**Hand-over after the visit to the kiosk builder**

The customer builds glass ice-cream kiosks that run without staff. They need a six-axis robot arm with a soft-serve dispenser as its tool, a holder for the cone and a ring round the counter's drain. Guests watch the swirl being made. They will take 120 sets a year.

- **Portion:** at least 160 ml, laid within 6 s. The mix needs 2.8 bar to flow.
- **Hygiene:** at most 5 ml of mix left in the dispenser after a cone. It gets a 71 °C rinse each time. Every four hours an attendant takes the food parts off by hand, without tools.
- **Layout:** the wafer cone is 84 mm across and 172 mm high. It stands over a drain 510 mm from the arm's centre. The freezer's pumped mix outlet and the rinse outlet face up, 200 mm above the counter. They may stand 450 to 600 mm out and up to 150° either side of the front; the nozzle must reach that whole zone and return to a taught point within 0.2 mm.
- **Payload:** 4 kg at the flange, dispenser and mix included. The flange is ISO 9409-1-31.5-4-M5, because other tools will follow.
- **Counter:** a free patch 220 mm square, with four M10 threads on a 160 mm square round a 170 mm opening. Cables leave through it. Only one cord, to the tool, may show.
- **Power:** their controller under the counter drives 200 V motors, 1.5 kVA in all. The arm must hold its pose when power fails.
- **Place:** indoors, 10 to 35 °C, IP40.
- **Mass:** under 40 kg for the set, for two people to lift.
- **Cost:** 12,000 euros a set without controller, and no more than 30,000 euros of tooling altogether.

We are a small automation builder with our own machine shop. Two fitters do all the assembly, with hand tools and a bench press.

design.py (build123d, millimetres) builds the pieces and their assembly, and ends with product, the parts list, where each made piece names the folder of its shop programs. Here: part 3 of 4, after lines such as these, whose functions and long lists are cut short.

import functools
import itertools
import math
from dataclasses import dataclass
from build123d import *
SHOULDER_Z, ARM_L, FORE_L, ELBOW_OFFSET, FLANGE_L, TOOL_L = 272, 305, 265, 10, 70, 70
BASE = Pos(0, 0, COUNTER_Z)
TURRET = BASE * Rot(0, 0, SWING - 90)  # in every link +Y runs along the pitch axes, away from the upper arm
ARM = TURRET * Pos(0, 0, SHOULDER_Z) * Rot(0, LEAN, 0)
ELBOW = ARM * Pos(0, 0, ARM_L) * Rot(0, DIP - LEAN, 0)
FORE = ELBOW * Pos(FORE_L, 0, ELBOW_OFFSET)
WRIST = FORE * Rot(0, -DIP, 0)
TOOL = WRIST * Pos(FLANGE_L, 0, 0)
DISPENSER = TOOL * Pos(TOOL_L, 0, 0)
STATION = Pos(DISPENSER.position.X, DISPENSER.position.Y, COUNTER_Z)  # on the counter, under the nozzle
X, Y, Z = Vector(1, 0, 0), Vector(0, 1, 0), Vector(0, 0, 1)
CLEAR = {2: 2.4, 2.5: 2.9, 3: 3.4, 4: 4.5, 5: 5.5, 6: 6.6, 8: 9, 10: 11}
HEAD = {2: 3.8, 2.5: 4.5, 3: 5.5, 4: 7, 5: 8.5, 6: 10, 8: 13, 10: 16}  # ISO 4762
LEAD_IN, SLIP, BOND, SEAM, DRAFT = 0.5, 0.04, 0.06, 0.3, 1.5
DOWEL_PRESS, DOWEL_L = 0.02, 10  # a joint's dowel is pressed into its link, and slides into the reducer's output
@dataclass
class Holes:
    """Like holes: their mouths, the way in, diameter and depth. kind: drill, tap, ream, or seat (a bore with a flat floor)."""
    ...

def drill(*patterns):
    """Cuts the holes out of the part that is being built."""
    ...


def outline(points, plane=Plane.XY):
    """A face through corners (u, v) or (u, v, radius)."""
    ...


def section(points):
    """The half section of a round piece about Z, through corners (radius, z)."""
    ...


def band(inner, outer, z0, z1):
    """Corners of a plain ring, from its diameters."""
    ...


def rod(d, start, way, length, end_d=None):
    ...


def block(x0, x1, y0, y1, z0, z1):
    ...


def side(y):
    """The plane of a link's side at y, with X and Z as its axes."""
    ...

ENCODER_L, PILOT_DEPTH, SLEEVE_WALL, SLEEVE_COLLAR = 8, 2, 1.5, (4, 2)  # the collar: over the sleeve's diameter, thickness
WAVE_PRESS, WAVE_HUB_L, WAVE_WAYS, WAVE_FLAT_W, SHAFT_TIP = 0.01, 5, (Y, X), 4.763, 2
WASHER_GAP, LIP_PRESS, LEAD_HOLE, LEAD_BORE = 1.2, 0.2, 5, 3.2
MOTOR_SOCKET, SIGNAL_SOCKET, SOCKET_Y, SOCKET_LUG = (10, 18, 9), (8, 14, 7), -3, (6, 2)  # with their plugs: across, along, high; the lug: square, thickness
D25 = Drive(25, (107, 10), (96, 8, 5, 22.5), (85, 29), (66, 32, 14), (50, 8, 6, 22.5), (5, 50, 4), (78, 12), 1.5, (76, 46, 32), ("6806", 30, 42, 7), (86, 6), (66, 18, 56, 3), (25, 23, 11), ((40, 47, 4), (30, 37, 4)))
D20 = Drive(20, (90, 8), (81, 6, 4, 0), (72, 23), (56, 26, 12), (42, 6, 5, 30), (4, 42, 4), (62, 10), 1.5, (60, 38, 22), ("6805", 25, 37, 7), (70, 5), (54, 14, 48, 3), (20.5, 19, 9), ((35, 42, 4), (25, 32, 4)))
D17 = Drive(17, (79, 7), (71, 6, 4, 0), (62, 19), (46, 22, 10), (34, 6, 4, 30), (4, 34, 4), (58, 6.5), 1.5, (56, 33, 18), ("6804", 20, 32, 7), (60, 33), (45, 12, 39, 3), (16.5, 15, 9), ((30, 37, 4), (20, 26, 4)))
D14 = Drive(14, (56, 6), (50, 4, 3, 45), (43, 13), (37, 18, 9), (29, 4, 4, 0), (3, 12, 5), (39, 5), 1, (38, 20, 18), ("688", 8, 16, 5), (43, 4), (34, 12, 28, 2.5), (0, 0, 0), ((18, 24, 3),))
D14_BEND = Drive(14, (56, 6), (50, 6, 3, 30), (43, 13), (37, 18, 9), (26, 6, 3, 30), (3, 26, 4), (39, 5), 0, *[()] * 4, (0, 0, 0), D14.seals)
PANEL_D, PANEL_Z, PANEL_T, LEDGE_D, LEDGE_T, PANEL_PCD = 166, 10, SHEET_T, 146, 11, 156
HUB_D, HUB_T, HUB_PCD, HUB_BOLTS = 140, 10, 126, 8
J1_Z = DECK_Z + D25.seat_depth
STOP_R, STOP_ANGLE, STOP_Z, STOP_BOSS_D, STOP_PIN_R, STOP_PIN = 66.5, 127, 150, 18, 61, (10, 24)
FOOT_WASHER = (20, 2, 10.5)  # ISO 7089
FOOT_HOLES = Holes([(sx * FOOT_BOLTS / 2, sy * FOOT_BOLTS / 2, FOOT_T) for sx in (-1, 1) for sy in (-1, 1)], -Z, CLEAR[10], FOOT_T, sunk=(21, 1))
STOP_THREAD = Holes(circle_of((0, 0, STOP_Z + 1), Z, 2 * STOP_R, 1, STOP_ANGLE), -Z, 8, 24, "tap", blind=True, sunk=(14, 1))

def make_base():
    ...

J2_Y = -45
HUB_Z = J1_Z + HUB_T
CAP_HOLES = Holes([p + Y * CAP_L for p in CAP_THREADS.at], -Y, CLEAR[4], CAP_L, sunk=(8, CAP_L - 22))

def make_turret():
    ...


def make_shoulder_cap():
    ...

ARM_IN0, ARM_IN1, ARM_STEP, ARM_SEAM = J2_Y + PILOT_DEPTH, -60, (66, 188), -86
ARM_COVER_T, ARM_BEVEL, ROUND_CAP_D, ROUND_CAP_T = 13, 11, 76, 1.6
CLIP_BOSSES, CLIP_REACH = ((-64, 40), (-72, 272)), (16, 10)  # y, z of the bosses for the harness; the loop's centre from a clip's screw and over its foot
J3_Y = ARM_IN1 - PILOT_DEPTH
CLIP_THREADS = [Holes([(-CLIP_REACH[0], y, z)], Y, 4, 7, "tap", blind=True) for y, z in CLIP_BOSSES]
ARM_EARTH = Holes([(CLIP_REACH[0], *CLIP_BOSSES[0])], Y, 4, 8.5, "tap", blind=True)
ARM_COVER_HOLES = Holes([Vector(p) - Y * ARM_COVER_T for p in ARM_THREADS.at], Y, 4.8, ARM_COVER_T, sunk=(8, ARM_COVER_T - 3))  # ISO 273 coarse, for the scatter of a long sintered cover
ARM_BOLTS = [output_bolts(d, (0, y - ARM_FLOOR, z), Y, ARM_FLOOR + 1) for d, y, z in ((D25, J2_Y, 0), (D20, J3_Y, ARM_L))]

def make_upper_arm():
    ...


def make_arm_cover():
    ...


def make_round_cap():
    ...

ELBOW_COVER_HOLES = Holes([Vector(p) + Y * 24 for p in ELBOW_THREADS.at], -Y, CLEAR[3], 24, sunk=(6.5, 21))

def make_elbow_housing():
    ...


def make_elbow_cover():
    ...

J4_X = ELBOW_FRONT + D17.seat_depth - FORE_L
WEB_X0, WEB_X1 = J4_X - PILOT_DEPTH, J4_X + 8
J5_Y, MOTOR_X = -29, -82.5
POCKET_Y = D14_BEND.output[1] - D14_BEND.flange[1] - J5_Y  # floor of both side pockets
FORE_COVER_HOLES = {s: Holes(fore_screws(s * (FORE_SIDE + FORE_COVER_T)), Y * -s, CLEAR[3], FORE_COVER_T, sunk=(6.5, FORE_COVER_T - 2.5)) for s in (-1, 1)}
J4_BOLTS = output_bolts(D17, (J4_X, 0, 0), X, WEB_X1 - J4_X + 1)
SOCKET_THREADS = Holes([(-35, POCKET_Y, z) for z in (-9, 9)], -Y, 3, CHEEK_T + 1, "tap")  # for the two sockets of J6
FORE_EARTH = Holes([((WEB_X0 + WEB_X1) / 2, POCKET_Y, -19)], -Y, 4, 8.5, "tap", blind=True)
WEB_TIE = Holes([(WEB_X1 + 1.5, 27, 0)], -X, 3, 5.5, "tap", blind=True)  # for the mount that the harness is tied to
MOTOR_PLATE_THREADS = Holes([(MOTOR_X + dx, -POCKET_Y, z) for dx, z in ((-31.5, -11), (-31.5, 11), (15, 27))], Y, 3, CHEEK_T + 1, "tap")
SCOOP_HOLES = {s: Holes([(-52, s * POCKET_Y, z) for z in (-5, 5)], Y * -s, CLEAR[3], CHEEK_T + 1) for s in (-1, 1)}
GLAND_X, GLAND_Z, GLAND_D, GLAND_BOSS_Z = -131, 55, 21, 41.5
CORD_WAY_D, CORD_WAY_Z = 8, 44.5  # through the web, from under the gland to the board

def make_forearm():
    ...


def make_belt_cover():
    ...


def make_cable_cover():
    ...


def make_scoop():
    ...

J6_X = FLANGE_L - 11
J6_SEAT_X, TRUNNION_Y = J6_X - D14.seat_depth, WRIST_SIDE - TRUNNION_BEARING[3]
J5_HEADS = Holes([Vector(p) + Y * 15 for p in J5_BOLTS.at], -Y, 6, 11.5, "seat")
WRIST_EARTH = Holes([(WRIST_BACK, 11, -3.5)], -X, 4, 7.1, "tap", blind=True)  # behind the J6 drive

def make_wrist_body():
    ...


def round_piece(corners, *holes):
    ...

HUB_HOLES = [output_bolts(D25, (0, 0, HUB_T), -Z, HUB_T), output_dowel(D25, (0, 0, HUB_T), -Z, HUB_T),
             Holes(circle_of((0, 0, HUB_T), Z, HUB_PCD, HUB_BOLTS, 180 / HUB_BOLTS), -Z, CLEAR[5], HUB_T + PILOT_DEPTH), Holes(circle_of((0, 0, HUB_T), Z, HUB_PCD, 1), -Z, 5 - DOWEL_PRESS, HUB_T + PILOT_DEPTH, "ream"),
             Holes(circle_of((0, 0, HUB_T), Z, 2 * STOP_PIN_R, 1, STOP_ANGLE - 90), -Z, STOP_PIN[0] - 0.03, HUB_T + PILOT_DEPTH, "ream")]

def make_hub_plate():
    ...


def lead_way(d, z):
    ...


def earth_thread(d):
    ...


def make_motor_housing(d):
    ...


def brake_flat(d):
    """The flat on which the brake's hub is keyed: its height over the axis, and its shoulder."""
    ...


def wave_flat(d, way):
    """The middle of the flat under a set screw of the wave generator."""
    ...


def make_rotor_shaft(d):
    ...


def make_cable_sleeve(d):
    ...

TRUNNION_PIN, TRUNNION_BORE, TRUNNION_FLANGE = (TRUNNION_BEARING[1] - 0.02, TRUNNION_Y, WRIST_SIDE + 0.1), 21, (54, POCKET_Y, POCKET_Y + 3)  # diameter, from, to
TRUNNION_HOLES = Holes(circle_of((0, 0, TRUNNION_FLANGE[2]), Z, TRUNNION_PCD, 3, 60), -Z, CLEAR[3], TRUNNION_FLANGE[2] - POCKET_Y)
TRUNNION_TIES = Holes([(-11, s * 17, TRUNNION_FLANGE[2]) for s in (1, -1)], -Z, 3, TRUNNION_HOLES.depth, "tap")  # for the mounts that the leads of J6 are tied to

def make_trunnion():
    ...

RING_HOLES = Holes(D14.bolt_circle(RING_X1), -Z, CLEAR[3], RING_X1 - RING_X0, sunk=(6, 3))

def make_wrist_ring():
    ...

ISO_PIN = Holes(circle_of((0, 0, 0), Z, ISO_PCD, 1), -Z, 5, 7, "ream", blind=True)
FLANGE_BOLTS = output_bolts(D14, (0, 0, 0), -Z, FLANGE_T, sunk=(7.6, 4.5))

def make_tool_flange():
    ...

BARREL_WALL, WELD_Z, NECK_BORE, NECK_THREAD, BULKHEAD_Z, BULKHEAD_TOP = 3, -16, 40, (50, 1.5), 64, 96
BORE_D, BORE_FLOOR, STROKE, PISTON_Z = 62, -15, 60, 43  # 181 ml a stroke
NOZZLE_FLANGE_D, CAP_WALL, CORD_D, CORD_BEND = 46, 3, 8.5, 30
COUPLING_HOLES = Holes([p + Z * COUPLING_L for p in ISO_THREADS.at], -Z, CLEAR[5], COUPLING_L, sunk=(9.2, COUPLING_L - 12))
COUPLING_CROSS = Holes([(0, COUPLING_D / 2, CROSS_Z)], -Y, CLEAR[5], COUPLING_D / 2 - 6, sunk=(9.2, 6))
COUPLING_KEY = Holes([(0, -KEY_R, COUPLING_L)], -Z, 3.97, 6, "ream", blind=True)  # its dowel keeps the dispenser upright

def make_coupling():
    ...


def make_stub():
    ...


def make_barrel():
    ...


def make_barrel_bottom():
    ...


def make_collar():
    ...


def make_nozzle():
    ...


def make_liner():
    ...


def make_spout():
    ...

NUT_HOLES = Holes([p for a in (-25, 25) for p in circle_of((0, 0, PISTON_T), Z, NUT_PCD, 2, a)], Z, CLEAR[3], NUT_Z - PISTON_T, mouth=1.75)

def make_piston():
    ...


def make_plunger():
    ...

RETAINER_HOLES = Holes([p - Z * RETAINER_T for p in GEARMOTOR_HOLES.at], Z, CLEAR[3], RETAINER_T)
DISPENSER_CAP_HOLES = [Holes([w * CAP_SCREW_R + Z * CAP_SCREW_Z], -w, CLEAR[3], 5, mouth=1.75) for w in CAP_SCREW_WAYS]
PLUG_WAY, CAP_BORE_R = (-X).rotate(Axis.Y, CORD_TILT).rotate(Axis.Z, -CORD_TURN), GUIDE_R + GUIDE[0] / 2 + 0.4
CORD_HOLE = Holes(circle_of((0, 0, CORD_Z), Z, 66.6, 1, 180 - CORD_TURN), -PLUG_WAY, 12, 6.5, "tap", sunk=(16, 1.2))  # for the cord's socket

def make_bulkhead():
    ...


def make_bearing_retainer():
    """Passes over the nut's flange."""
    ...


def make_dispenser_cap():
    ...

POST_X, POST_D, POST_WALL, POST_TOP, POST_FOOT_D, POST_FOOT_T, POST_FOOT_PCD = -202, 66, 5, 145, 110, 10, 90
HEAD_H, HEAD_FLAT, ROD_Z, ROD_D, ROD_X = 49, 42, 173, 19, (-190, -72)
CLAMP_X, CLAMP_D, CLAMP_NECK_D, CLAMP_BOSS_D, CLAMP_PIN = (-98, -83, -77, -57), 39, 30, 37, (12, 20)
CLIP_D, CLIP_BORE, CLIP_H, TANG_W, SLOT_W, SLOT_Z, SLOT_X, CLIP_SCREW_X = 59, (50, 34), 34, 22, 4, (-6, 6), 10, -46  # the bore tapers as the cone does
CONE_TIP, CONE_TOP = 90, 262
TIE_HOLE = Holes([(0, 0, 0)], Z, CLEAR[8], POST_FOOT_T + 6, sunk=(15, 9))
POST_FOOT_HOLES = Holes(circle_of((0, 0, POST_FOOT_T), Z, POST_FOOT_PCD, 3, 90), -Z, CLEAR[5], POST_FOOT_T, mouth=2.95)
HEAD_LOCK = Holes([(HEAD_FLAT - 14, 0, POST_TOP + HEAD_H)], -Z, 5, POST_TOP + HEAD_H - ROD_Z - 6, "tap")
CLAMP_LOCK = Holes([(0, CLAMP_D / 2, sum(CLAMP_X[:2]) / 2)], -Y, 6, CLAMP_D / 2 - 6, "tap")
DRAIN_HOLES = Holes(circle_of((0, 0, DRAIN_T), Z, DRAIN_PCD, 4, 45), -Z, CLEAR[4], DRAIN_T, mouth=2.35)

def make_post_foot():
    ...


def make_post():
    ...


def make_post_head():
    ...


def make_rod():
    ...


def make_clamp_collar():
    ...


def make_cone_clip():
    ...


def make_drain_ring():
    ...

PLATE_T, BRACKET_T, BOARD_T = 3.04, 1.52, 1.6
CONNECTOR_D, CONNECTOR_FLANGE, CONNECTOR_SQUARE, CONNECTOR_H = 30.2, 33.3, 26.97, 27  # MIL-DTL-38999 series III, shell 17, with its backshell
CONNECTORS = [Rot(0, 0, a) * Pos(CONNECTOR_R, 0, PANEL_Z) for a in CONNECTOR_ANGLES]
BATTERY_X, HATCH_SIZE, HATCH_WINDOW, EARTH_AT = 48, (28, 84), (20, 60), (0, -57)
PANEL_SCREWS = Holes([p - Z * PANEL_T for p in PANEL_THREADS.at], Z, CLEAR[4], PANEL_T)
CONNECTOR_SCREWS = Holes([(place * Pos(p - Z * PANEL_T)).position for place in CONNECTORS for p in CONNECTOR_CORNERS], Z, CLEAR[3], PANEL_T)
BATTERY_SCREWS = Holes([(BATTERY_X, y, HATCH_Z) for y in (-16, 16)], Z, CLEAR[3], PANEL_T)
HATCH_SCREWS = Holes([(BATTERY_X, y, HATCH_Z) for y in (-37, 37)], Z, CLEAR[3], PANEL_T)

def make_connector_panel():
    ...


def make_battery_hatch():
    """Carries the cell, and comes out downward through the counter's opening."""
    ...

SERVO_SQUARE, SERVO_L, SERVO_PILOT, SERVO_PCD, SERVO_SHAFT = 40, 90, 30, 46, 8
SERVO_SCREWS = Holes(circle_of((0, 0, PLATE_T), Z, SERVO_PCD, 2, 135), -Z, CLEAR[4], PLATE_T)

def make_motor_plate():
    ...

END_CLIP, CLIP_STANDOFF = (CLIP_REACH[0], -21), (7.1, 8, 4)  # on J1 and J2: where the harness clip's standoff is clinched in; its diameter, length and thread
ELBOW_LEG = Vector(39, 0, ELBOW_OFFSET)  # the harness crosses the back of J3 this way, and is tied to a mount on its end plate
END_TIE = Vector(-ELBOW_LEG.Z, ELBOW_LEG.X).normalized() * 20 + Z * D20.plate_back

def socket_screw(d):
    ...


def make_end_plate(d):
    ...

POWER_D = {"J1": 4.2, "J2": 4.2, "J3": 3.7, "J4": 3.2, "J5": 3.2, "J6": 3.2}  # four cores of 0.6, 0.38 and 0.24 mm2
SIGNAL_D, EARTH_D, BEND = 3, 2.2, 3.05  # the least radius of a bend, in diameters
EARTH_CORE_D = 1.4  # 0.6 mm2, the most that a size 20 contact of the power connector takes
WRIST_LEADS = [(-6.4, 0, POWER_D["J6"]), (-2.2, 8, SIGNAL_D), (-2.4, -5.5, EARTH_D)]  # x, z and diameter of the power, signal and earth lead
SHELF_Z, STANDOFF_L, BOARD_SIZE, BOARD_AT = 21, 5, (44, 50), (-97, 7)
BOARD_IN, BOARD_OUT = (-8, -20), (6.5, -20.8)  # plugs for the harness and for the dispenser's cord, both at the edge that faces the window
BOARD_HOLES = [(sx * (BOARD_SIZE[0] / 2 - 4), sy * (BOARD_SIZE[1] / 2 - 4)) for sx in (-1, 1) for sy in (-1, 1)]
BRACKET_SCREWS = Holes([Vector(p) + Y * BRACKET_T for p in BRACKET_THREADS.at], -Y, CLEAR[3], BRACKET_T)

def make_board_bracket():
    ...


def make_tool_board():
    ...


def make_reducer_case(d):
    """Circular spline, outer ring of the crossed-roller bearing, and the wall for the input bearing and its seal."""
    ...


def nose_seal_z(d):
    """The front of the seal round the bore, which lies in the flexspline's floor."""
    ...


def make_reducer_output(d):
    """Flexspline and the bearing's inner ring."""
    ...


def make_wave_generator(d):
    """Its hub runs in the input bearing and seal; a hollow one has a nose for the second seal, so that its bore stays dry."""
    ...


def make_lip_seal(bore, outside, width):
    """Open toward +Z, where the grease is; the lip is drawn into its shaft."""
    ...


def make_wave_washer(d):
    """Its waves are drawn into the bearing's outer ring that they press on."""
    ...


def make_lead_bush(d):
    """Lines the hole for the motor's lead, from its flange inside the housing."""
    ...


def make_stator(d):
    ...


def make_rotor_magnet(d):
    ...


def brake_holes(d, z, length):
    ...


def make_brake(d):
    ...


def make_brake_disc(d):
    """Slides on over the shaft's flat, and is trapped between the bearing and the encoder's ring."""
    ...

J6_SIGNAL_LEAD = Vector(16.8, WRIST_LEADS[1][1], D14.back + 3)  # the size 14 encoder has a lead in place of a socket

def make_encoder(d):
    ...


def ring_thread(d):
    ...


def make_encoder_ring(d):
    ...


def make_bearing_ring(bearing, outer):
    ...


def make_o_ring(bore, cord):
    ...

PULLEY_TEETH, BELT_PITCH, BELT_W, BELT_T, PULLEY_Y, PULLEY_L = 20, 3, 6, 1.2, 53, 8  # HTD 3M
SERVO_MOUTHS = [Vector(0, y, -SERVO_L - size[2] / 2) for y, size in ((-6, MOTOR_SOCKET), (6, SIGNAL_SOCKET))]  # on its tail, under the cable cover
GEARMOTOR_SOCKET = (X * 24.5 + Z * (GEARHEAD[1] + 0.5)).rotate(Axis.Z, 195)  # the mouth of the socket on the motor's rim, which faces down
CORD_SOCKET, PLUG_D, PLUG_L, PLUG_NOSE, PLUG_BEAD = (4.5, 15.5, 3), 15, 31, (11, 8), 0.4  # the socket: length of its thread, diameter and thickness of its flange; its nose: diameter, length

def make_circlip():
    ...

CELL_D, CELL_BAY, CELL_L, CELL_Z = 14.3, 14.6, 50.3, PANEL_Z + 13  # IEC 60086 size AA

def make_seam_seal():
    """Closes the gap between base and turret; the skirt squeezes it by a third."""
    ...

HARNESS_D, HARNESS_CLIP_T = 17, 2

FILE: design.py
def make_harness_clip():
    """From the hole in its foot; the loop stands off the boss."""
    centre = (CLIP_REACH[0], -CLIP_REACH[1])
    with BuildPart() as clip:
        with BuildSketch(Plane.XY.offset(-5)):
            with Locations(centre):
                Circle(HARNESS_D / 2 + 1.4)
            with Locations((centre[0], 0)):
                Rectangle(5 + centre[0], HARNESS_CLIP_T, align=(Align.MAX, Align.MAX))
            with Locations(centre):
                Circle(HARNESS_D / 2, mode=Mode.SUBTRACT)
        extrude(amount=10)
        drill(Holes([(0, 0, 0)], -Y, CLEAR[4], HARNESS_CLIP_T))
    return clip.part


MOUNT_W, MOUNT_FLOOR, MOUNT_H, TALL_MOUNT_H, MOUNT_BRIDGE, TIE_W, TIE_T = 9, 1.5, 5, 9.8, 0.7, 2.5, 1


def make_tie_mount(height):
    """A saddle round a screw; the tie passes along X, over the screw's head and under two bridges."""
    with BuildPart() as mount:
        with BuildSketch():
            RectangleRounded(MOUNT_W, MOUNT_W, 1)
        extrude(amount=height)
        add(block(-MOUNT_W, MOUNT_W, -TIE_W / 2 - 0.15, TIE_W / 2 + 0.15, height - MOUNT_BRIDGE - TIE_T - 0.1, height - MOUNT_BRIDGE), mode=Mode.SUBTRACT)
        drill(Holes([(0, 0, height)], -Z, CLEAR[3], height, sunk=(6.2, height - MOUNT_FLOOR)))
    return mount.part


def make_cable_tie(height, held):
    """Drawn tight round the bridges of its mount and the cables (x, z, diameter) that it holds."""
    rounds = [*held, *((s * MOUNT_W / 2, height - MOUNT_BRIDGE / 2, MOUNT_BRIDGE) for s in (-1, 1))]
    x, z, d = max(rounds, key=lambda c: c[0] + c[2] / 2)
    with BuildPart() as tie:
        for grown, mode in ((TIE_T, Mode.ADD), (0, Mode.SUBTRACT)):
            with BuildSketch(side(0)):
                make_hull([Edge.make_circle(size / 2 + grown, Plane((u, v, 0))) for u, v, size in rounds])
            extrude(amount=TIE_W / 2, both=True, mode=mode)
        add(block(x + d / 2 + TIE_T / 2, x + d / 2 + 3.5, -2.2, 2.2, z - 1, z + 3))  # head
    return tie.part


EYE_D, EYE_T, CRIMP_D, CRIMP_L, LOCK_WASHER = 7, 0.8, 3.6, 5.5, (7, 1.2, 4.1)  # the washer, DIN 7980 M4: outside, thickness, bore
# The mouth of a lug's barrel, and the way that its wire leaves: of the straight lug, and of the angled one
CRIMPS = {False: (Vector(11, 0, CRIMP_D / 2), X), True: (Vector(7.5, 0, 8), Z)}


def make_earth_lug(angled):
    """A crimped ring lug, whose teeth bite into the metal under it."""
    mouth, way = CRIMPS[angled]
    with BuildPart() as lug:
        with BuildSketch():
            Circle(EYE_D / 2)
            Rectangle(CRIMPS[True][0].X + 0.4, 2.4, align=(Align.MIN, Align.CENTER))
            Circle(2.15, mode=Mode.SUBTRACT)
            with PolarLocations(2.2, 6, 30):
                Rectangle(1, 0.6, mode=Mode.SUBTRACT)
        extrude(amount=EYE_T)
        add(rod(CRIMP_D, mouth, -way, mouth.Z if angled else CRIMP_L))
    return lug.part


def make_lock_washer():
    """Drawn flat, as its screw presses it; free, its ends stand a thickness apart."""
    with BuildPart() as washer:
        add(make_pin(*LOCK_WASHER))
        add(block(0, EYE_D, -0.2, 0.2, 0, LOCK_WASHER[1]), mode=Mode.SUBTRACT)
    return washer.part


def cone_radius(z):
    return (CLIP_BORE[0] + (CLIP_BORE[0] - CLIP_BORE[1]) * (z - ROD_Z - CLIP_H / 2) / CLIP_H) / 2


WAFFLE, WAFFLE_RIB, WAFFLE_DEPTH, WAFER_T, WAFER_LAP = 10, 2.4, 1.3, 2, (13, 30)  # the lap: x and depth of the notch where the wafer's edges cross

def make_cone():
    """A waffled wafer, rolled up. Its lap is left flush"""
    r, half = cone_radius(CONE_TOP), math.atan2(CLIP_BORE[0] - CLIP_BORE[1], 2 * CLIP_H)
    apex, length = up(CONE_TOP - r / math.tan(half)), r / math.sin(half)
    cell, cells = (WAFFLE - WAFFLE_RIB) / 2, []
    for i, j in itertools.product(range(int(length / WAFFLE)), repeat=2):
        flat = Vector(i + 0.5, j + 0.5) * WAFFLE  # on the wafer before it is rolled
        turn = flat.get_angle(X) - 45
        if 4 * WAFFLE < flat.length < length - WAFFLE / 2 and abs(turn) + math.degrees(cell / flat.length) < 180 * math.sin(half):
            cells.append(apex * Rot(0, 0, turn / math.sin(half) - 90) * Rot(0, math.degrees(half), 0) * up(flat.length) * Rot(turn + 45, 0, 0))
    with BuildPart() as cone:
        revolve(section([(0, CONE_TIP), (cone_radius(CONE_TIP), CONE_TIP), (r, CONE_TOP), (r - WAFER_T, CONE_TOP), (0, CONE_TIP + 2 * WAFER_T)]), Axis.Z)
        extrude(outline([(-r - 1, CONE_TOP), (WAFER_LAP[0], CONE_TOP - WAFER_LAP[1]), (r + 1, CONE_TOP)], side(0)), r, dir=-Y, mode=Mode.SUBTRACT)
        add([block(-WAFFLE_DEPTH, 0.5, -cell, cell, -cell, cell).moved(place) for place in cells], mode=Mode.SUBTRACT)
    return cone.part


@functools.cache
def make_screw(standard, size):
    d, length = (float(v) for v in size.lstrip("M").split("x"))
    r, tip = d / 2, min(0.12 * d, 0.6)
    shank = [(0, -length), (r - tip, -length), (r, tip - length)]
    head, top, key = {
        "ISO4762": lambda: ([(r, 0), (HEAD[d] / 2, 0), (HEAD[d] / 2, 0.9 * d), (HEAD[d] / 2 - 0.09 * d, d)], d, 0.8 * d),
        "ISO7380": lambda: ([(r, 0), (0.95 * d, 0), (0.95 * d, 0.08 * d), (0.8 * d, 0.3 * d), (0.4 * d, 0.55 * d)], 0.55 * d, 0.62 * d),
        "ISO10642": lambda: ([(r, -0.62 * d), (1.12 * d, 0)], 0, 0.6 * d),
        "ISO4026": lambda: ([(r, 0)], 0, 0.5 * d),
        "TAPPING": lambda: ([(r, 0), (2.75, 0), (2.75, 1.4), (1.8, 2.4)], 2.4, 1.8),
    }[standard]()
    with BuildPart() as screw:
        revolve(section([*shank, *head, (0, top)]), Axis.Z)
        with BuildSketch(Plane.XY.offset(top)):
            RegularPolygon(key / 2, 6, major_radius=False)
        extrude(amount=-0.45 * d, mode=Mode.SUBTRACT)
    return screw.part


def make_pin(d, length, bore=0):
    return round_piece(band(bore, d, 0, length))


def make_nut(d, across, height):
    with BuildPart() as nut:
        with BuildSketch():
            RegularPolygon(across / 2, 6, major_radius=False)
            Circle(d / 2, mode=Mode.SUBTRACT)
        extrude(amount=height)
    return nut.part


# ---------------------------------------------------------------- where things stand
def on(frame, origin, z_dir=Z, x_dir=X):
    return frame * Plane(Vector(origin), x_dir=x_dir, z_dir=z_dir).location


def point(frame, *p):
    return (frame * Pos(*p)).position


def heading(frame, way):
    return (frame * Pos(way)).position - frame.position


def up(z):
    return Pos(0, 0, z)


# joint: drive, place of its case, place of its output, the bodies that carry the two
UNITS = {
    "J1": (D25, on(BASE, (0, 0, J1_Z - D25.output[1]), Z, -Y), TURRET * up(J1_Z - D25.output[1]), "base", "turret"),
    "J2": (D25, on(TURRET, (0, J2_Y + D25.output[1], SHOULDER_Z), -Y), on(ARM, (0, J2_Y + D25.output[1], 0), -Y), "turret", "upper arm"),
    "J3": (D20, on(ELBOW, (0, J3_Y + D20.output[1], 0), -Y, -Z), on(ARM, (0, J3_Y + D20.output[1], ARM_L), -Y), "elbow", "upper arm"),
    "J4": (D17, on(FORE, (J4_X - D17.output[1], 0, 0), X, Z), on(FORE, (J4_X - D17.output[1], 0, 0), X, Y), "elbow", "forearm"),
    "J5": (D14_BEND, on(FORE, (0, J5_Y - D14_BEND.output[1], 0), Y), on(WRIST, (0, J5_Y - D14_BEND.output[1], 0), Y), "forearm", "wrist"),
    "J6": (D14, on(WRIST, (J6_X - D14.output[1], 0, 0), X, Y), on(WRIST, (J6_X - D14.output[1], 0, 0), X, Y), "wrist", "tool"),
}
DIRECT, HOLLOW = ("J1", "J2", "J3", "J4", "J6"), ("J1", "J2", "J3", "J4")
CASE, OUTPUT = ({j: unit[k] for j, unit in UNITS.items()} for k in (1, 2))
HUB = TURRET * up(J1_Z)
NOSE, FLANGE = on(WRIST, (0, 0, 0), X, Y), on(TOOL, (0, 0, 0), X, Y)
SERVO = on(FORE, (MOTOR_X, -POCKET_Y, 0), -Y)
TRUNNION, TRUNNION_RINGS = on(FORE, (0, 0, 0), Y), on(WRIST, (0, TRUNNION_Y, 0), Y)
MOTOR_SOCKETS = [*(on(CASE[j], socket_screw(UNITS[j][0]), -Z) for j in HOLLOW), on(FORE, SOCKET_THREADS.at[0], Y, -Z)]
J6_SIGNAL_SOCKET = on(FORE, SOCKET_THREADS.at[1], Y, Z)
CLIP_STANDOFFS = [on(CASE[j], (*END_CLIP, D25.back), -Z) for j in ("J1", "J2")]
CLIPS = [*(on(place, (0, 0, CLIP_STANDOFF[1]), -Y, -X) for place in CLIP_STANDOFFS), *(ARM * Pos(h.at[0]) for h in CLIP_THREADS)]
PULLEYS = [SERVO * up(PULLEY_Y - POCKET_Y), CASE["J5"] * up(POCKET_Y + D14_BEND.flange[1] - PULLEY_Y - PULLEY_L)]
BOARD = FORE * Pos(*BOARD_AT, SHELF_Z + STANDOFF_L) * Rot(0, 0, 180)
PISTON_AT, GEARMOTOR = DISPENSER * up(PISTON_Z), DISPENSER * up(BULKHEAD_TOP)
POST_AT, ROD_AT = STATION * Pos(POST_X, 0, 0), on(STATION, (0, 0, ROD_Z), X, Y)
CLAMP_AT, CLIP_AT = ROD_AT * Rot(0, 0, 40), STATION * up(ROD_Z)
CORD_AT = on(DISPENSER, CORD_HOLE.at[0] - PLUG_WAY * CORD_HOLE.sunk[1], PLUG_WAY, PLUG_WAY.cross(Z))
ELBOW_MOUNT, WEB_MOUNT = on(CASE["J3"], END_TIE, -Z, END_TIE.cross(Z)), on(FORE, WEB_TIE.at[0], X, Z)
LEAD_MOUNTS = [on(TRUNNION, p, Z, Y * p[1]) for p in TRUNNION_TIES.at]


def lugs(frame, h, *ways):
    """The lugs on an earth thread, one on the other, each with its barrel its own way."""
    return [on(frame, h.at[0], -h.way, way) * up(k * EYE_T) for k, way in enumerate(ways)]


# Every earth terminal is an M4 with a toothed lug and a lock washer: its body, and its lugs. A single lug is angled, those of a pair are straight.
EARTH_NUT_H = 3.2
TERMINALS = {
    **{f"stud {k + 1}": ("base", [on(BASE, (*EARTH_AT, PANEL_Z + k * (EYE_T + LOCK_WASHER[1] + EARTH_NUT_H)), Z, way)]) for k, way in enumerate((-Y, -X))},
    **{j: (UNITS[j][3], lugs(CASE[j], earth_thread(UNITS[j][0]), X - Y)) for j in HOLLOW},
    "arm": ("upper arm", lugs(ARM, ARM_EARTH, Z, -Z)),
    "forearm": ("forearm", lugs(FORE, FORE_EARTH, X.rotate(Axis.Y, -53), X.rotate(Axis.Y, 15))),
    "wrist": ("wrist", lugs(WRIST, WRIST_EARTH, Y.rotate(Axis.X, -15))),
}
ANGLED_LUGS, STRAIGHT_LUGS = ([lug for _, stack in TERMINALS.values() if len(stack) == count for lug in stack] for count in (1, 2))
LOCK_WASHERS = {name: stack[-1] * up(EYE_T) for name, (_, stack) in TERMINALS.items()}


def terminal(name):
    """The names of a terminal's lugs and of its washer, from below."""
    stack = TERMINALS[name][1]
    kind, places = ("Angled lug", ANGLED_LUGS) if len(stack) == 1 else ("Straight lug", STRAIGHT_LUGS)
    return [*(f"{kind}-{places.index(lug) + 1}" for lug in stack), f"Lock washer-{list(TERMINALS).index(name) + 1}"]


def heads(frame, *patterns):
    return [frame * seat for h in patterns for seat in h.seats()]


def flange_heads(j):
    d = UNITS[j][0]
    return [CASE[j] * Pos(p) for p in d.bolt_circle(d.flange[1])]


def dowel_place(j):
    d = UNITS[j][0]
    return [OUTPUT[j] * Pos(d.dowel[1] / 2, 0, d.output[1] - d.dowel[2])]


# what it holds: the standard part, its body, its places. Screws in metal are set with thread locker; the earth screws, which must conduct, have lock washers instead.
FASTENERS = {
    "foot": ("ISO4762 M10x35", "base", [p * up(FOOT_WASHER[1]) for p in heads(BASE, FOOT_HOLES)]),
    "J1 stop": ("ISO4762 M8x20", "base", heads(BASE, STOP_THREAD)),
    "panel": ("ISO4762 M4x8", "base", heads(BASE, PANEL_SCREWS)),
    "connector": ("ISO4762 M3x6", "base", heads(BASE, CONNECTOR_SCREWS)),
    "battery": ("ISO4762 M3x8", "base", heads(BASE, BATTERY_SCREWS)),
    "hatch": ("ISO4762 M3x6", "base", heads(BASE, HATCH_SCREWS)),
    "J1 case": ("ISO4762 M5x25", "base", flange_heads("J1")),
    "J2 case": ("ISO4762 M5x25", "turret", flange_heads("J2")),
    "J3 case": ("ISO4762 M4x20", "elbow", flange_heads("J3")),
    "J4 case": ("ISO4762 M4x50", "elbow", flange_heads("J4")),
    "J5 case": ("ISO4762 M3x12", "forearm", [p * up(-D14_BEND.flange[1]) * Rot(180, 0, 0) for p in flange_heads("J5")]),
    "J6 case": ("ISO4762 M3x30", "wrist", heads(NOSE, RING_HOLES)),
    **{f"{j} brake": (size, UNITS[j][3], heads(CASE[j], brake_holes(UNITS[j][0], UNITS[j][0].plate_back if j in HOLLOW else D14.back, 1)))
       for j, size in zip(DIRECT, ("ISO4762 M3x35", "ISO4762 M3x35", "ISO4762 M3x30", "ISO4762 M3x30", "ISO4762 M2.5x25"))},
    **{f"{j} ring": ("ISO4026 M2.5x4", f"{j} rotor", [on(CASE[j], (0, brake_flat(d)[0] + 4, ring_thread(d).at[0][2]), Y)]) for j, (d, *_) in UNITS.items() if j in DIRECT},
    **{f"{j} socket": ("ISO4762 M3x4", UNITS[j][3], [place * up(SOCKET_LUG[1])]) for j, place in zip(HOLLOW, MOTOR_SOCKETS)},
    "J6 socket": ("ISO4762 M3x8", "forearm", [place * up(SOCKET_LUG[1]) for place in (MOTOR_SOCKETS[-1], J6_SIGNAL_SOCKET)]),
    **{f"{j} clip": ("ISO4762 M4x8", UNITS[j][3], [place * up(CLIP_STANDOFF[1] + HARNESS_CLIP_T)]) for j, place in zip(HOLLOW, CLIP_STANDOFFS)},
    **{f"{j} wave {k}": ("ISO4026 M3x3", f"{j} rotor", [on(CASE[j], wave_flat(UNITS[j][0], way) + way * 3, way, Z)]) for j in DIRECT for k, way in enumerate(WAVE_WAYS)},
    **{f"{name} earth": (f"ISO4762 M4x{6 + 2 * len(stack)}", body, [LOCK_WASHERS[name] * up(LOCK_WASHER[1])]) for name, (body, stack) in TERMINALS.items() if "stud" not in name},
    "elbow mount": ("ISO7380 M3x4", "elbow", [ELBOW_MOUNT * up(MOUNT_FLOOR)]),
    "web mount": ("ISO7380 M3x6", "forearm", [WEB_MOUNT * up(MOUNT_FLOOR)]),
    "lead mounts": ("ISO7380 M3x4", "forearm", [place * up(MOUNT_FLOOR) for place in LEAD_MOUNTS]),
    **{f"{j} dowel": (f"ISO2338 {UNITS[j][0].dowel[0]}x{DOWEL_L}", UNITS[j][4], dowel_place(j)) for j in UNITS},
    "J1 output": ("ISO4762 M6x20", "turret", heads(HUB, HUB_HOLES[0])),
    "hub dowel": ("ISO2338 5x10", "turret", [HUB * Pos(HUB_HOLES[3].at[0]) * up(-5)]),
    "stop pin": (f"ISO2338 {STOP_PIN[0]}x{STOP_PIN[1]}", "turret", [HUB * Pos(HUB_HOLES[4].at[0]) * up(-STOP_PIN[1])]),
    "hub": ("ISO4762 M5x20", "turret", [HUB * Pos(p) * up(-HUB_T - PILOT_DEPTH) * Rot(180, 0, 0) for p in HUB_HOLES[2].at]),
    "J2 output": ("ISO4762 M6x20", "upper arm", heads(ARM, ARM_BOLTS[0])),
    "J3 output": ("ISO4762 M5x16", "upper arm", heads(ARM, ARM_BOLTS[1])),
    "J4 output": ("ISO4762 M4x16", "forearm", [on(FORE, (WEB_X1, p.Y, p.Z), X, Y) for p in J4_BOLTS.at]),
    "J5 output": ("ISO4762 M3x10", "wrist", [on(WRIST, p - Y * J5_HEADS.depth, Y) for p in J5_HEADS.at]),
    "J6 output": ("ISO4762 M4x12", "tool", heads(FLANGE, FLANGE_BOLTS)),
    "shoulder cap": ("ISO4762 M4x30", "turret", heads(TURRET, CAP_HOLES)),
    "arm cover": ("ISO4762 M4x10", "upper arm", heads(ARM, ARM_COVER_HOLES)),
    "harness": ("ISO4762 M4x8", "upper arm", [p * up(HARNESS_CLIP_T) for p in heads(ARM, *CLIP_THREADS)]),
    "elbow cover": ("ISO4762 M3x8", "elbow", heads(ELBOW, ELBOW_COVER_HOLES)),
    "belt cover": ("ISO4762 M3x8", "forearm", heads(FORE, FORE_COVER_HOLES[-1])),
    "cable cover": ("ISO4762 M3x8", "forearm", heads(FORE, FORE_COVER_HOLES[1])),
    "scoop left": ("TAPPING 2.9x13", "forearm", heads(FORE, SCOOP_HOLES[-1])),
    "scoop right": ("TAPPING 2.9x13", "forearm", heads(FORE, SCOOP_HOLES[1])),
    "servo": ("ISO4762 M4x10", "forearm", heads(SERVO, SERVO_SCREWS)),
    "motor plate": ("ISO4762 M3x8", "forearm", [p * up(PLATE_T) for p in heads(FORE, MOTOR_PLATE_THREADS)]),
    "motor pulley": ("ISO4026 M3x4", "J5 motor", [on(PULLEYS[0], (0, SERVO_SHAFT / 2 + 3.5, PULLEY_L / 2), Y)]),
    "input pulley": ("ISO4026 M3x4", "J5 rotor", [on(PULLEYS[1], (0, SERVO_SHAFT / 2 + 3.5, PULLEY_L / 2), Y)]),
    "trunnion": ("ISO4762 M3x8", "forearm", heads(TRUNNION, TRUNNION_HOLES)),
    "bracket": ("ISO4762 M3x6", "forearm", heads(FORE, BRACKET_SCREWS)),
    "board": ("ISO7380 M3x6", "forearm", [BOARD * Pos(x, y, BOARD_T) for x, y in BOARD_HOLES]),
    "tool pin": ("ISO2338 5x10", "tool", [FLANGE * Pos(ISO_PIN.at[0]) * up(-5)]),
    "key": ("ISO2338 4x10", "tool", [FLANGE * Pos(COUPLING_KEY.at[0]) * up(-COUPLING_KEY.depth)]),
    "coupling": ("ISO4762 M5x20", "tool", heads(FLANGE, COUPLING_HOLES)),
    "stub": ("ISO4762 M5x20", "tool", heads(FLANGE, COUPLING_CROSS)),
    "gearmotor": ("ISO4762 M3x25", "tool", heads(DISPENSER, RETAINER_HOLES)),
    "nut": ("ISO10642 M3x10", "piston", heads(PISTON_AT, NUT_HOLES)),
    "cap left": ("ISO10642 M3x8", "tool", heads(DISPENSER, DISPENSER_CAP_HOLES[0])),
    "cap right": ("ISO10642 M3x8", "tool", heads(DISPENSER, DISPENSER_CAP_HOLES[1])),
    "post foot": ("ISO10642 M5x20", "base", heads(POST_AT, POST_FOOT_HOLES)),
    "post": ("ISO4762 M8x140", "base", heads(POST_AT, TIE_HOLE)),
    "head": ("ISO7380 M5x12", "base", [POST_AT * Pos(HEAD_LOCK.at[0][0], 0, ROD_Z + (ROD_D - SLIP) / 2 + 12)]),
    "clamp": ("ISO4026 M6x10", "base", [on(CLAMP_AT, (0, (ROD_D - SLIP) / 2 + 10, CLAMP_LOCK.at[0][2]), Y)]),
    "clip": ("ISO7380 M5x6", "base", [on(CLIP_AT, (CLIP_SCREW_X, -(CLAMP_PIN[0] - SLIP) / 2 - 6, 0), -Y)]),
    "drain": ("ISO10642 M4x20", "base", heads(STATION, DRAIN_HOLES)),
}


def fastener_name(standard):
    kind, size = standard.split()
    return {"ISO4762": "Cap screw", "ISO7380": "Button screw", "ISO10642": "Countersunk screw", "ISO4026": "Set screw", "TAPPING": "Tapping screw", "ISO2338": "Dowel"}[kind] + " " + size


def fasteners(standard):
    """All copies of one standard screw or dowel."""
    kind, size = standard.split()
    piece = make_pin(*(float(v) for v in size.split("x"))) if kind == "ISO2338" else make_screw(kind, size)
    return [place * piece for name, _, places in FASTENERS.values() if name == standard for place in places]


def holding(*tags):
    """The names of the fasteners that hold these things."""
    count, names = {}, {}
    for tag, (standard, _, places) in FASTENERS.items():
        first = count.get(standard, 0)
        count[standard] = first + len(places)
        names[tag] = [f"{fastener_name(standard)}-{first + k + 1}" for k in range(len(places))]
    return [name for tag in tags for name in names[tag]]


def of(j, what):
    """The copy of a drive's part that sits in joint j."""
    if what in ("reducer case", "reducer output", "wave generator", "input seal", "bore seal"):
        return f"{j} {what}-1"
    return f"{what} {UNITS[j][0].size}-{2 if j == 'J2' else 1}"


# ---------------------------------------------------------------- harness
POWER, SIGNAL, EARTH = "orange plastic", "black rubber", "green yellow plastic"
# Places in the bundle (radius, angle) of an axis's power and signal cables; those that leave first lie outside.
PLACES = {"J1": ((9.5, 0), (9.5, 180)), "J2": ((6.3, 90), (6.3, 270)), "J3": ((6, 30), (6, 150)), "J4": ((6, 210), (6, 330)), "J5": ((3.3, 300), (3.3, 240)), "J6": ((3.3, 0), (3.3, 180))}
EARTH_PLACE, TOOL_PLACE = (3.3, 60), (3.3, 120)
CONNECTOR_TOP, LOOP = PANEL_Z + CONNECTOR_H, (-60, 60, 92, 21)  # the service loop in the base: x and foot of its riser, its top, its radius
CLIP_OFF = -D25.back + CLIP_STANDOFF[1] + CLIP_REACH[1]
J1_RUN_Z, J2_RUN_Y, ARM_RUN_Y = J1_Z - D25.output[1] - CLIP_OFF, J2_Y + D25.output[1] + CLIP_OFF, CLIP_BOSSES[0][0] - CLIP_REACH[1]
# The bundle's way through each link: the link's frame, the way from which the places count, and corners (x, y, z, radius).
RUNS = {
    "base": (BASE, -Y, [(LOOP[0], 0, LOOP[1]), (LOOP[0], 0, J1_RUN_Z, 18), (0, 0, J1_RUN_Z, 18), (0, 0, 55)]),
    "turret": (TURRET, X, [(0, 0, HUB_Z), (0, 0, 202, 16), (0, 38, 202, 16), (0, 55, 230, 16), (0, J2_RUN_Y, 230, 16), (0, J2_RUN_Y, SHOULDER_Z, 18), (0, 60, SHOULDER_Z)]),
    "upper arm": (ARM, X, [(0, J2_Y - 8, 0), (0, ARM_RUN_Y, 0, 16), (0, ARM_RUN_Y, 238, 40), (0, -90, ARM_L, 15), (0, J3_Y, ARM_L)]),
    "elbow": (ELBOW, -Z, [(0, 25, 0), (0, 50, 0, 16), (*(ELBOW_LEG + Y * 50), 16), (*ELBOW_LEG, 13.5), (60, 0, ELBOW_OFFSET)]),
    "forearm": (FORE, -Z, [(J4_X, 0, 0), (-111, 0, 0, 13), (-111, 20, 0)]),
}


def along(frame, body, *corners):
    """Corners of a cable in a link's frame; a fourth number is the radius of that bend."""
    return [(body, point(frame, *c[:3]), *c[3:]) for c in map(tuple, corners)]


def bends(corners, radius=0.0, offset=Vector()):
    """A cable's points and directions along its corners, each rounded; offset sets it off the line, as one of a bundle."""
    ways = [(b[1] - a[1]).normalized() for a, b in zip(corners, corners[1:])]
    out = [(corners[0][0], corners[0][1] + offset, ways[0])]
    for (body, p, *own), a, b in zip(corners[1:], ways, ways[1:]):
        turn, axis, r = a.get_angle(b), Axis((0, 0, 0), a.cross(b)), own[0] if own else radius
        start = p - a * (r * math.tan(math.radians(turn / 2)))
        centre = start + axis.direction.cross(a) * r
        out += [(body, centre + (start + offset - centre).rotate(axis, turn * k), a.rotate(axis, turn * k)) for k in (0, 0.5, 1)]
        offset = offset.rotate(axis, turn)
    return [*out, (corners[-1][0], corners[-1][1] + offset, ways[-1])]


def turned_round(points):
    return [(body, p, -way) for body, p, way in points[::-1]]


def strand(place, last, count):
    """One cable of the bundle from the service loop on, as far as that many points into the last link."""
    points = []
    for body, (frame, across, corners) in RUNS.items():
        way = (Vector(corners[1][:3]) - Vector(corners[0])).normalized()
        offset = heading(frame, across.rotate(Axis((0, 0, 0), way), place[1]) * place[0])
        points += bends(along(frame, body, *corners), offset=offset)[:count if body == last else None]
        if body == last:
            return points


def service_loop(place, connector):
    """From a connector over the top of the loop, which lets the panel be lowered."""
    (x, foot, top, radius), end = LOOP, connector.position
    offset = strand(place, "base", 1)[0][1] - point(BASE, x, 0, foot)
    return turned_round(bends(along(BASE, "base", (x, 0, foot), (x, 0, top), (end.X, end.Y, top), (end.X, end.Y, CONNECTOR_TOP)), radius, offset))


def onward(points, d, reach, corners):
    """A cable goes straight on by reach, then round its own corners."""
    body, p, way = points[-1]
    return points + bends([(body, p), (body, p + way * reach), *corners], BEND * d)[1:]


def cable(d, points, finish):
    kept = [points[0], *(a for a, b in zip(points[1:], points[2:]) if min((a[1] - b[1]).length, (a[1] - points[0][1]).length) > 1.5), points[-1]]
    return {"d": d, "finish": finish, "through": [[body, [round(v, 2) for v in p], [round(v, 4) for v in way]] for body, p, way in kept]}


def lead(d, finish, *corners):
    return cable(d, bends(corners, BEND * d), finish)


def into(j, power, reach):
    """The last straight of a cable, into its socket on the drive."""
    d, frame, _, body, _ = UNITS[j]
    mouth = d.motor_mouth if power else d.signal_mouth
    return along(frame, body, mouth - Y * reach, mouth)


def j6_socket(power, end):
    """The middle of the front (-1) or the back (1) of a socket of J6, in the forearm."""
    (x, y, z), (across, long, high) = SOCKET_THREADS.at[not power], MOTOR_SOCKET if power else SIGNAL_SOCKET
    return Vector(x + end * long / 2, y + high / 2, z + math.copysign((SOCKET_LUG[0] + across) / 2, z))


def branch(j, power):
    """Where a cable leaves the bundle (link, count), how far it goes straight on, and its corners from there."""
    s, fore = 1 if power else -1, functools.partial(along, FORE, "forearm")
    mouth, front = SERVO_MOUTHS[not power], j6_socket(power, -1)
    return {
        "J1": lambda: ("base", 1, 17, into(j, power, 12)),
        "J2": lambda: ("turret", 1, 25 - 9 * s, [*along(TURRET, "turret", (11 * s, 36, 201), (11 * s, 55, 230), (11 * s, 78, 230)), *into(j, power, 14)]),
        "J3": lambda: ("elbow", 1, 22.5, [*along(ELBOW, "elbow", (-27, 47.5, -4 * s)), *into(j, power, 16 - s)]),
        "J4": lambda: ("elbow", 4, 10, [*along(ELBOW, "elbow", (48, 47, ELBOW_OFFSET + s * D17.socket_r)), into(j, power, 0)[1]]),
        "J5": lambda: ("forearm", 5, 34.5, along(SERVO, "forearm", mouth - X * 8, mouth)),
        "J6": lambda: ("forearm", 5, 36, fore((-86, 56, front.Z), (-62, 53.5, front.Z), front - X * 5, front)),
    }[j]()


def crimp(name, k=0, reach=0):
    """A corner that far before the barrel of an earth lug."""
    body, stack = TERMINALS[name]
    mouth, way = CRIMPS[len(stack) == 1]
    return body, (stack[k] * Pos(mouth + way * reach)).position


def bundle_at(mount, link, count, *joints):
    """Where the cables of these joints, the tool's and the earth wire pass over a mount: x, z, diameter."""
    cables = [*(c for j in joints for c in zip(PLACES[j], (POWER_D[j], SIGNAL_D))), (TOOL_PLACE, SIGNAL_D), (EARTH_PLACE, EARTH_D)]
    return [(p.X, p.Z, d) for place, d in cables for p in [(mount.inverse() * Pos(strand(place, link, count)[-1][1])).position]]


# Over the mounts on the trunnion: the power lead of J6 with the earth wire on it, and the signal lead
POWER_TIED, SIGNAL_TIED = [(0, MOUNT_H + POWER_D["J6"] / 2, POWER_D["J6"]), (0, MOUNT_H + POWER_D["J6"] + EARTH_D / 2, EARTH_D)], [(0, MOUNT_H + SIGNAL_D / 2, SIGNAL_D)]


def wrist_loop(k, start, tied, s):
    """A lead from its start in the wrist through clamp and trunnion, and in a free loop, which takes the turn of J5, to its tie."""
    (x, z, d), y = WRIST_LEADS[k], TRUNNION_FLANGE[2] + tied[1]
    r = BEND * max(d, SIGNAL_D)
    inside = ("wrist", point(WRIST, x, (WRIST.inverse() * Pos(start[1])).position.Y, z))
    return [start, inside, ("forearm", point(WRIST, x, y, z)), *along(FORE, "forearm", (24, y, s, r), (24, y, s * 26, r), (-3, y, s * TRUNNION_TIES.at[0][1], 2 * r), (-18, y, s * TRUNNION_TIES.at[0][1]))]

def harness():
    board_z, fore = SHELF_Z + STANDOFF_L + BOARD_T + 1.8, functools.partial(along, FORE, "forearm")
    (in_x, in_y), (out_x, out_y) = ((BOARD_AT[0] - x, BOARD_AT[1] - y + 3.5) for x, y in (BOARD_IN, BOARD_OUT))
    cables = []
    for j, places in PLACES.items():
        for place, connector, power in zip(places, CONNECTORS, (True, False)):
            d, (link, count, reach, corners) = POWER_D[j] if power else SIGNAL_D, branch(j, power)
            cables.append(cable(d, onward(service_loop(place, connector) + strand(place, link, count), d, reach, corners), POWER if power else SIGNAL))
    cables.append(cable(SIGNAL_D, onward(service_loop(TOOL_PLACE, CONNECTORS[1]) + strand(TOOL_PLACE, "forearm", 5), SIGNAL_D, 30, fore((-114, 50, board_z), (in_x, 50, board_z), (in_x, in_y, board_z))), SIGNAL))
    # earth: from two poles of the connector to the panel's stud, and on to the terminals of upper arm, forearm and wrist; on the upper arm both wires pass the clip first
    source, to_arm, arm = CONNECTORS[0].position + Vector(8, -7, CONNECTOR_H), strand(EARTH_PLACE, "upper arm", 4), functools.partial(along, ARM, "upper arm")
    cables += [lead(EARTH_CORE_D, EARTH, *along(BASE, "base", pole, pole + Z * 8), crimp("stud 1", reach=27), crimp("stud 1")) for pole in (source, source - Vector(2.5, 2.5))]
    from_stud = turned_round(onward(turned_round(service_loop(EARTH_PLACE, CONNECTORS[0])[3:]), EARTH_D, 12, [crimp("stud 2", reach=38), crimp("stud 2")]))
    cables.append(cable(EARTH_D, onward(from_stud + to_arm, EARTH_D, 32, [*arm((2.3, ARM_RUN_Y + 8, 68)), crimp("arm", 0, 17), crimp("arm", 0)]), EARTH))
    from_arm = bends([crimp("arm", 1), crimp("arm", 1, 8), *arm((-0.6, ARM_RUN_Y + 6.5, 21), (-0.6, ARM_RUN_Y + 6.5, 80, 20), (2, ARM_RUN_Y + 3, 105, 20), (2, ARM_RUN_Y + 3, 120))], BEND * EARTH_D)
    cables.append(cable(EARTH_D, onward(from_arm + strand(EARTH_PLACE, "forearm", 5)[len(to_arm):], EARTH_D, POCKET_Y + CRIMP_D / 2 - 20, [crimp("forearm", 0)]), EARTH))
    cables.append(lead(EARTH_D, EARTH, *wrist_loop(2, crimp("wrist"), POWER_TIED[1], -1), *fore((-42, 53, -23), (-70, 44, -24)), crimp("forearm", 1, 8), crimp("forearm", 1)))
    # the dispenser's cord: its eight cores, drawn as one, from the board to the gland; and from the cap's socket to the motor's, long enough to lift the cap
    cables.append(lead(1.2, SIGNAL, *fore((out_x, out_y, board_z), (out_x, 44, board_z), (-113, 44, 31.5), (-113, 22, 31.5), (-113, 0, CORD_WAY_Z), (GLAND_X, 0, CORD_WAY_Z), (GLAND_X, 0, GLAND_Z - 4))))
    cables.append(lead(1.2, SIGNAL, *along(CORD_AT, "tool", (0, 0, -CORD_SOCKET[0]), (0, 0, -CORD_SOCKET[0] - 3.8)), *along(GEARMOTOR, "tool", PLUG_WAY * 26.5, GEARMOTOR_SOCKET - Z * 21, GEARMOTOR_SOCKET)))
    for j in DIRECT:
        d, frame, _, body, _ = UNITS[j]
        inside, rim = functools.partial(along, frame, body), d.brake[0] / 2 + 1.5
        cables.append(lead(2, "blue plastic", *inside(*(lead_way(d, z).rotate(Axis.Z, 180) for z in (d.brake_back, d.back + 3)))))
        if j in HOLLOW:
            cables.append(lead(3, POWER, *inside(lead_way(d, d.stator_back), lead_way(d, d.plate_back))))
            cables.append(lead(1.6, EARTH, *inside((rim, 3, d.plate_back), (rim, 3, d.back + 1.5)), crimp(j, reach=3), crimp(j)))
    for k, start, tied, s in ((0, lead_way(D14, D14.stator_back), POWER_TIED[0], -1), (1, J6_SIGNAL_LEAD, SIGNAL_TIED[0], 1)):
        cables.append(lead(tied[2], (POWER, SIGNAL)[k], *wrist_loop(k, *along(CASE["J6"], "wrist", start), tied, s), *fore(j6_socket(k == 0, 1) + Y * 2)))
    for s, colour in ((1, "red plastic"), (-1, "black plastic")):
        start, end = Vector(BATTERY_X + 4 * s, 27, CELL_Z + 3), CONNECTORS[1].position + Vector(9 + s, 5 - 2 * s, CONNECTOR_H)
        cables.append(lead(1.5, colour, *along(BASE, "base", start, (start.X, start.Y, 50 + s), (10, 52 + 2 * s, 50 + s), (end.X, end.Y, 50 + s), end)))
    tail = CORD_SOCKET[2] + PLUG_L
    arch = [*fore((GLAND_X, 0, GLAND_Z - 4), (GLAND_X, 0, GLAND_Z + 32, CORD_BEND)), ("forearm", point(DISPENSER, -251, 70, 165.5), 2 * CORD_BEND), *along(CORD_AT, "tool", (0, 0, tail + 224, CORD_BEND), (0, 0, tail - 8))]
    return [*cables, lead(CORD_D, "dark grey rubber", *arch)]


if __name__ == "__main__":
    assembly = Compound(children=[
        BASE * make_base(),  # Base-1
        HUB * make_hub_plate(),  # Hub plate-1
        TURRET * make_turret(),  # Turret-1
        TURRET * make_shoulder_cap(),  # Shoulder cap-1
        ARM * make_upper_arm(),  # Upper arm-1
        ARM * make_arm_cover(),  # Arm cover-1
        on(ARM, (0, ARM_SEAM - ARM_COVER_T + ROUND_CAP_T - 0.2, ARM_L), -Y) * make_round_cap(),  # Round cap-1
        ELBOW * make_elbow_housing(),  # Elbow housing-1
        ELBOW * make_elbow_cover(),  # Elbow cover-1
        FORE * make_forearm(),  # Forearm-1
        FORE * make_belt_cover(),  # Belt cover-1
        FORE * make_cable_cover(),  # Cable cover-1
        FORE * make_scoop(),  # Scoop-1
        WRIST * make_wrist_body(),  # Wrist body-1
        NOSE * make_wrist_ring(),  # Wrist ring-1
        FLANGE * make_tool_flange(),  # Tool flange-1
        TRUNNION * make_trunnion(),  # Trunnion-1
        SERVO * make_motor_plate(),  # Motor plate-1
        FORE * make_board_bracket(),  # Board bracket-1
        BOARD * make_tool_board(),  # Tool board-1
        BASE * make_connector_panel(),  # Connector panel-1
        BASE * make_battery_hatch(),  # Battery hatch-1
        BASE * make_seam_seal(),  # Seam seal-1
        DISPENSER * make_bearing_retainer(),  # Bearing retainer-1
        DISPENSER * make_circlip(),  # Circlip-1
        FLANGE * make_coupling(),  # Coupling-1
        FLANGE * make_stub(),  # Stub-1
        DISPENSER * make_barrel(),  # Barrel-1
        DISPENSER * make_barrel_bottom(),  # Barrel bottom-1
        DISPENSER * make_liner(),  # Liner-1
        DISPENSER * make_spout(),  # Spout-1
        DISPENSER * make_collar(),  # Collar-1
        DISPENSER * make_nozzle(),  # Nozzle-1
        DISPENSER * make_bulkhead(),  # Bulkhead-1
        DISPENSER * make_dispenser_cap(),  # Dispenser cap-1
        PISTON_AT * make_piston(),  # Piston-1
        PISTON_AT * make_plunger(),  # Plunger-1
        POST_AT * make_post_foot(),  # Post foot-1
        POST_AT * make_post(),  # Post-1
        POST_AT * make_post_head(),  # Post head-1
        ROD_AT * make_rod(),  # Rod-1
        CLAMP_AT * make_clamp_collar(),  # Clamp collar-1
        CLIP_AT * make_cone_clip(),  # Cone clip-1
        STATION * make_drain_ring(),  # Drain ring-1
        STATION * make_cone(),  # Cone-1
        CASE["J1"] * make_reducer_case(D25),  # J1 reducer case-1
        OUTPUT["J1"] * make_reducer_output(D25),  # J1 reducer output-1
        CASE["J1"] * make_wave_generator(D25),  # J1 wave generator-1
        CASE["J1"] * up(-D25.pilot[1]) * make_lip_seal(*D25.seals[0]),  # J1 input seal-1
        OUTPUT["J1"] * up(nose_seal_z(D25)) * Rot(180, 0, 0) * make_lip_seal(*D25.seals[1]),  # J1 bore seal-1
        CASE["J2"] * make_reducer_case(D25),  # J2 reducer case-1
        OUTPUT["J2"] * make_reducer_output(D25),  # J2 reducer output-1
        CASE["J2"] * make_wave_generator(D25),  # J2 wave generator-1
        CASE["J2"] * up(-D25.pilot[1]) * make_lip_seal(*D25.seals[0]),  # J2 input seal-1
        OUTPUT["J2"] * up(nose_seal_z(D25)) * Rot(180, 0, 0) * make_lip_seal(*D25.seals[1]),  # J2 bore seal-1
        CASE["J3"] * make_reducer_case(D20),  # J3 reducer case-1
        OUTPUT["J3"] * make_reducer_output(D20),  # J3 reducer output-1
        CASE["J3"] * make_wave_generator(D20),  # J3 wave generator-1
        CASE["J3"] * up(-D20.pilot[1]) * make_lip_seal(*D20.seals[0]),  # J3 input seal-1
        OUTPUT["J3"] * up(nose_seal_z(D20)) * Rot(180, 0, 0) * make_lip_seal(*D20.seals[1]),  # J3 bore seal-1
        CASE["J4"] * make_reducer_case(D17),  # J4 reducer case-1
        OUTPUT["J4"] * make_reducer_output(D17),  # J4 reducer output-1
        CASE["J4"] * make_wave_generator(D17),  # J4 wave generator-1
        CASE["J4"] * up(-D17.pilot[1]) * make_lip_seal(*D17.seals[0]),  # J4 input seal-1
        OUTPUT["J4"] * up(nose_seal_z(D17)) * Rot(180, 0, 0) * make_lip_seal(*D17.seals[1]),  # J4 bore seal-1
        CASE["J5"] * make_reducer_case(D14_BEND),  # J5 reducer case-1
        OUTPUT["J5"] * make_reducer_output(D14_BEND),  # J5 reducer output-1
        CASE["J5"] * make_wave_generator(D14_BEND),  # J5 wave generator-1
        CASE["J5"] * up(-D14_BEND.pilot[1]) * make_lip_seal(*D14_BEND.seals[0]),  # J5 input seal-1
        CASE["J6"] * make_reducer_case(D14),  # J6 reducer case-1
        OUTPUT["J6"] * make_reducer_output(D14),  # J6 reducer output-1
        CASE["J6"] * make_wave_generator(D14),  # J6 wave generator-1
        CASE["J6"] * up(-D14.pilot[1]) * make_lip_seal(*D14.seals[0]),  # J6 input seal-1
        *[CASE[j] * make_motor_housing(D25) for j in ("J1", "J2")],  # Motor housing 25
        *[CASE[j] * make_rotor_shaft(D25) for j in ("J1", "J2")],  # Rotor shaft 25
        *[OUTPUT[j] * make_cable_sleeve(D25) for j in ("J1", "J2")],  # Cable sleeve 25
        *[CASE[j] * make_stator(D25) for j in ("J1", "J2")],  # Stator 25
        *[CASE[j] * make_rotor_magnet(D25) for j in ("J1", "J2")],  # Rotor magnet 25
        *[CASE[j] * up(D25.bearing_back) * make_bearing_ring(D25.bearing, True) for j in ("J1", "J2")],  # Outer ring 25
        *[CASE[j] * up(D25.bearing_back) * make_bearing_ring(D25.bearing, False) for j in ("J1", "J2")],  # Inner ring 25
        *[CASE[j] * up(-0.7 * D25.cord) * make_o_ring(D25.pilot[0], D25.cord) for j in ("J1", "J2")],  # O-ring 25
        *[CASE[j] * up(D25.bearing_back - WASHER_GAP) * make_wave_washer(D25) for j in ("J1", "J2")],  # Wave washer 25
        *[CASE[j] * Pos(lead_way(D25, D25.bearing_front)) * make_lead_bush(D25) for j in ("J1", "J2")],  # Lead bush 25
        *[CASE[j] * make_brake(D25) for j in ("J1", "J2")],  # Brake 25
        *[CASE[j] * make_brake_disc(D25) for j in ("J1", "J2")],  # Brake disc 25
        *[CASE[j] * make_encoder(D25) for j in ("J1", "J2")],  # Encoder 25
        *[CASE[j] * make_encoder_ring(D25) for j in ("J1", "J2")],  # Encoder ring 25
        *[CASE[j] * make_end_plate(D25) for j in ("J1", "J2")],  # End plate 25
        CASE["J3"] * make_motor_housing(D20),  # Motor housing 20-1
        CASE["J3"] * make_rotor_shaft(D20),  # Rotor shaft 20-1
        OUTPUT["J3"] * make_cable_sleeve(D20),  # Cable sleeve 20-1
        CASE["J3"] * make_stator(D20),  # Stator 20-1
        CASE["J3"] * make_rotor_magnet(D20),  # Rotor magnet 20-1
        CASE["J3"] * up(D20.bearing_back) * make_bearing_ring(D20.bearing, True),  # Outer ring 20-1
        CASE["J3"] * up(D20.bearing_back) * make_bearing_ring(D20.bearing, False),  # Inner ring 20-1
        CASE["J3"] * up(-0.7 * D20.cord) * make_o_ring(D20.pilot[0], D20.cord),  # O-ring 20-1
        CASE["J3"] * up(D20.bearing_back - WASHER_GAP) * make_wave_washer(D20),  # Wave washer 20-1
        CASE["J3"] * Pos(lead_way(D20, D20.bearing_front)) * make_lead_bush(D20),  # Lead bush 20-1
        CASE["J3"] * make_brake(D20),  # Brake 20-1
        CASE["J3"] * make_brake_disc(D20),  # Brake disc 20-1
        CASE["J3"] * make_encoder(D20),  # Encoder 20-1
        CASE["J3"] * make_encoder_ring(D20),  # Encoder ring 20-1
        CASE["J3"] * make_end_plate(D20),  # End plate 20-1
        CASE["J4"] * make_motor_housing(D17),  # Motor housing 17-1
        CASE["J4"] * make_rotor_shaft(D17),  # Rotor shaft 17-1
        OUTPUT["J4"] * make_cable_sleeve(D17),  # Cable sleeve 17-1
        CASE["J4"] * make_stator(D17),  # Stator 17-1
        CASE["J4"] * make_rotor_magnet(D17),  # Rotor magnet 17-1
        CASE["J4"] * up(D17.bearing_back) * make_bearing_ring(D17.bearing, True),  # Outer ring 17-1
        CASE["J4"] * up(D17.bearing_back) * make_bearing_ring(D17.bearing, False),  # Inner ring 17-1
        CASE["J4"] * up(-0.7 * D17.cord) * make_o_ring(D17.pilot[0], D17.cord),  # O-ring 17-1
        CASE["J4"] * up(D17.bearing_back - WASHER_GAP) * make_wave_washer(D17),  # Wave washer 17-1
        CASE["J4"] * Pos(lead_way(D17, D17.bearing_front)) * make_lead_bush(D17),  # Lead bush 17-1
        CASE["J4"] * make_brake(D17),  # Brake 17-1
        CASE["J4"] * make_brake_disc(D17),  # Brake disc 17-1
        CASE["J4"] * make_encoder(D17),  # Encoder 17-1
        CASE["J4"] * make_encoder_ring(D17),  # Encoder ring 17-1
        CASE["J4"] * make_end_plate(D17),  # End plate 17-1
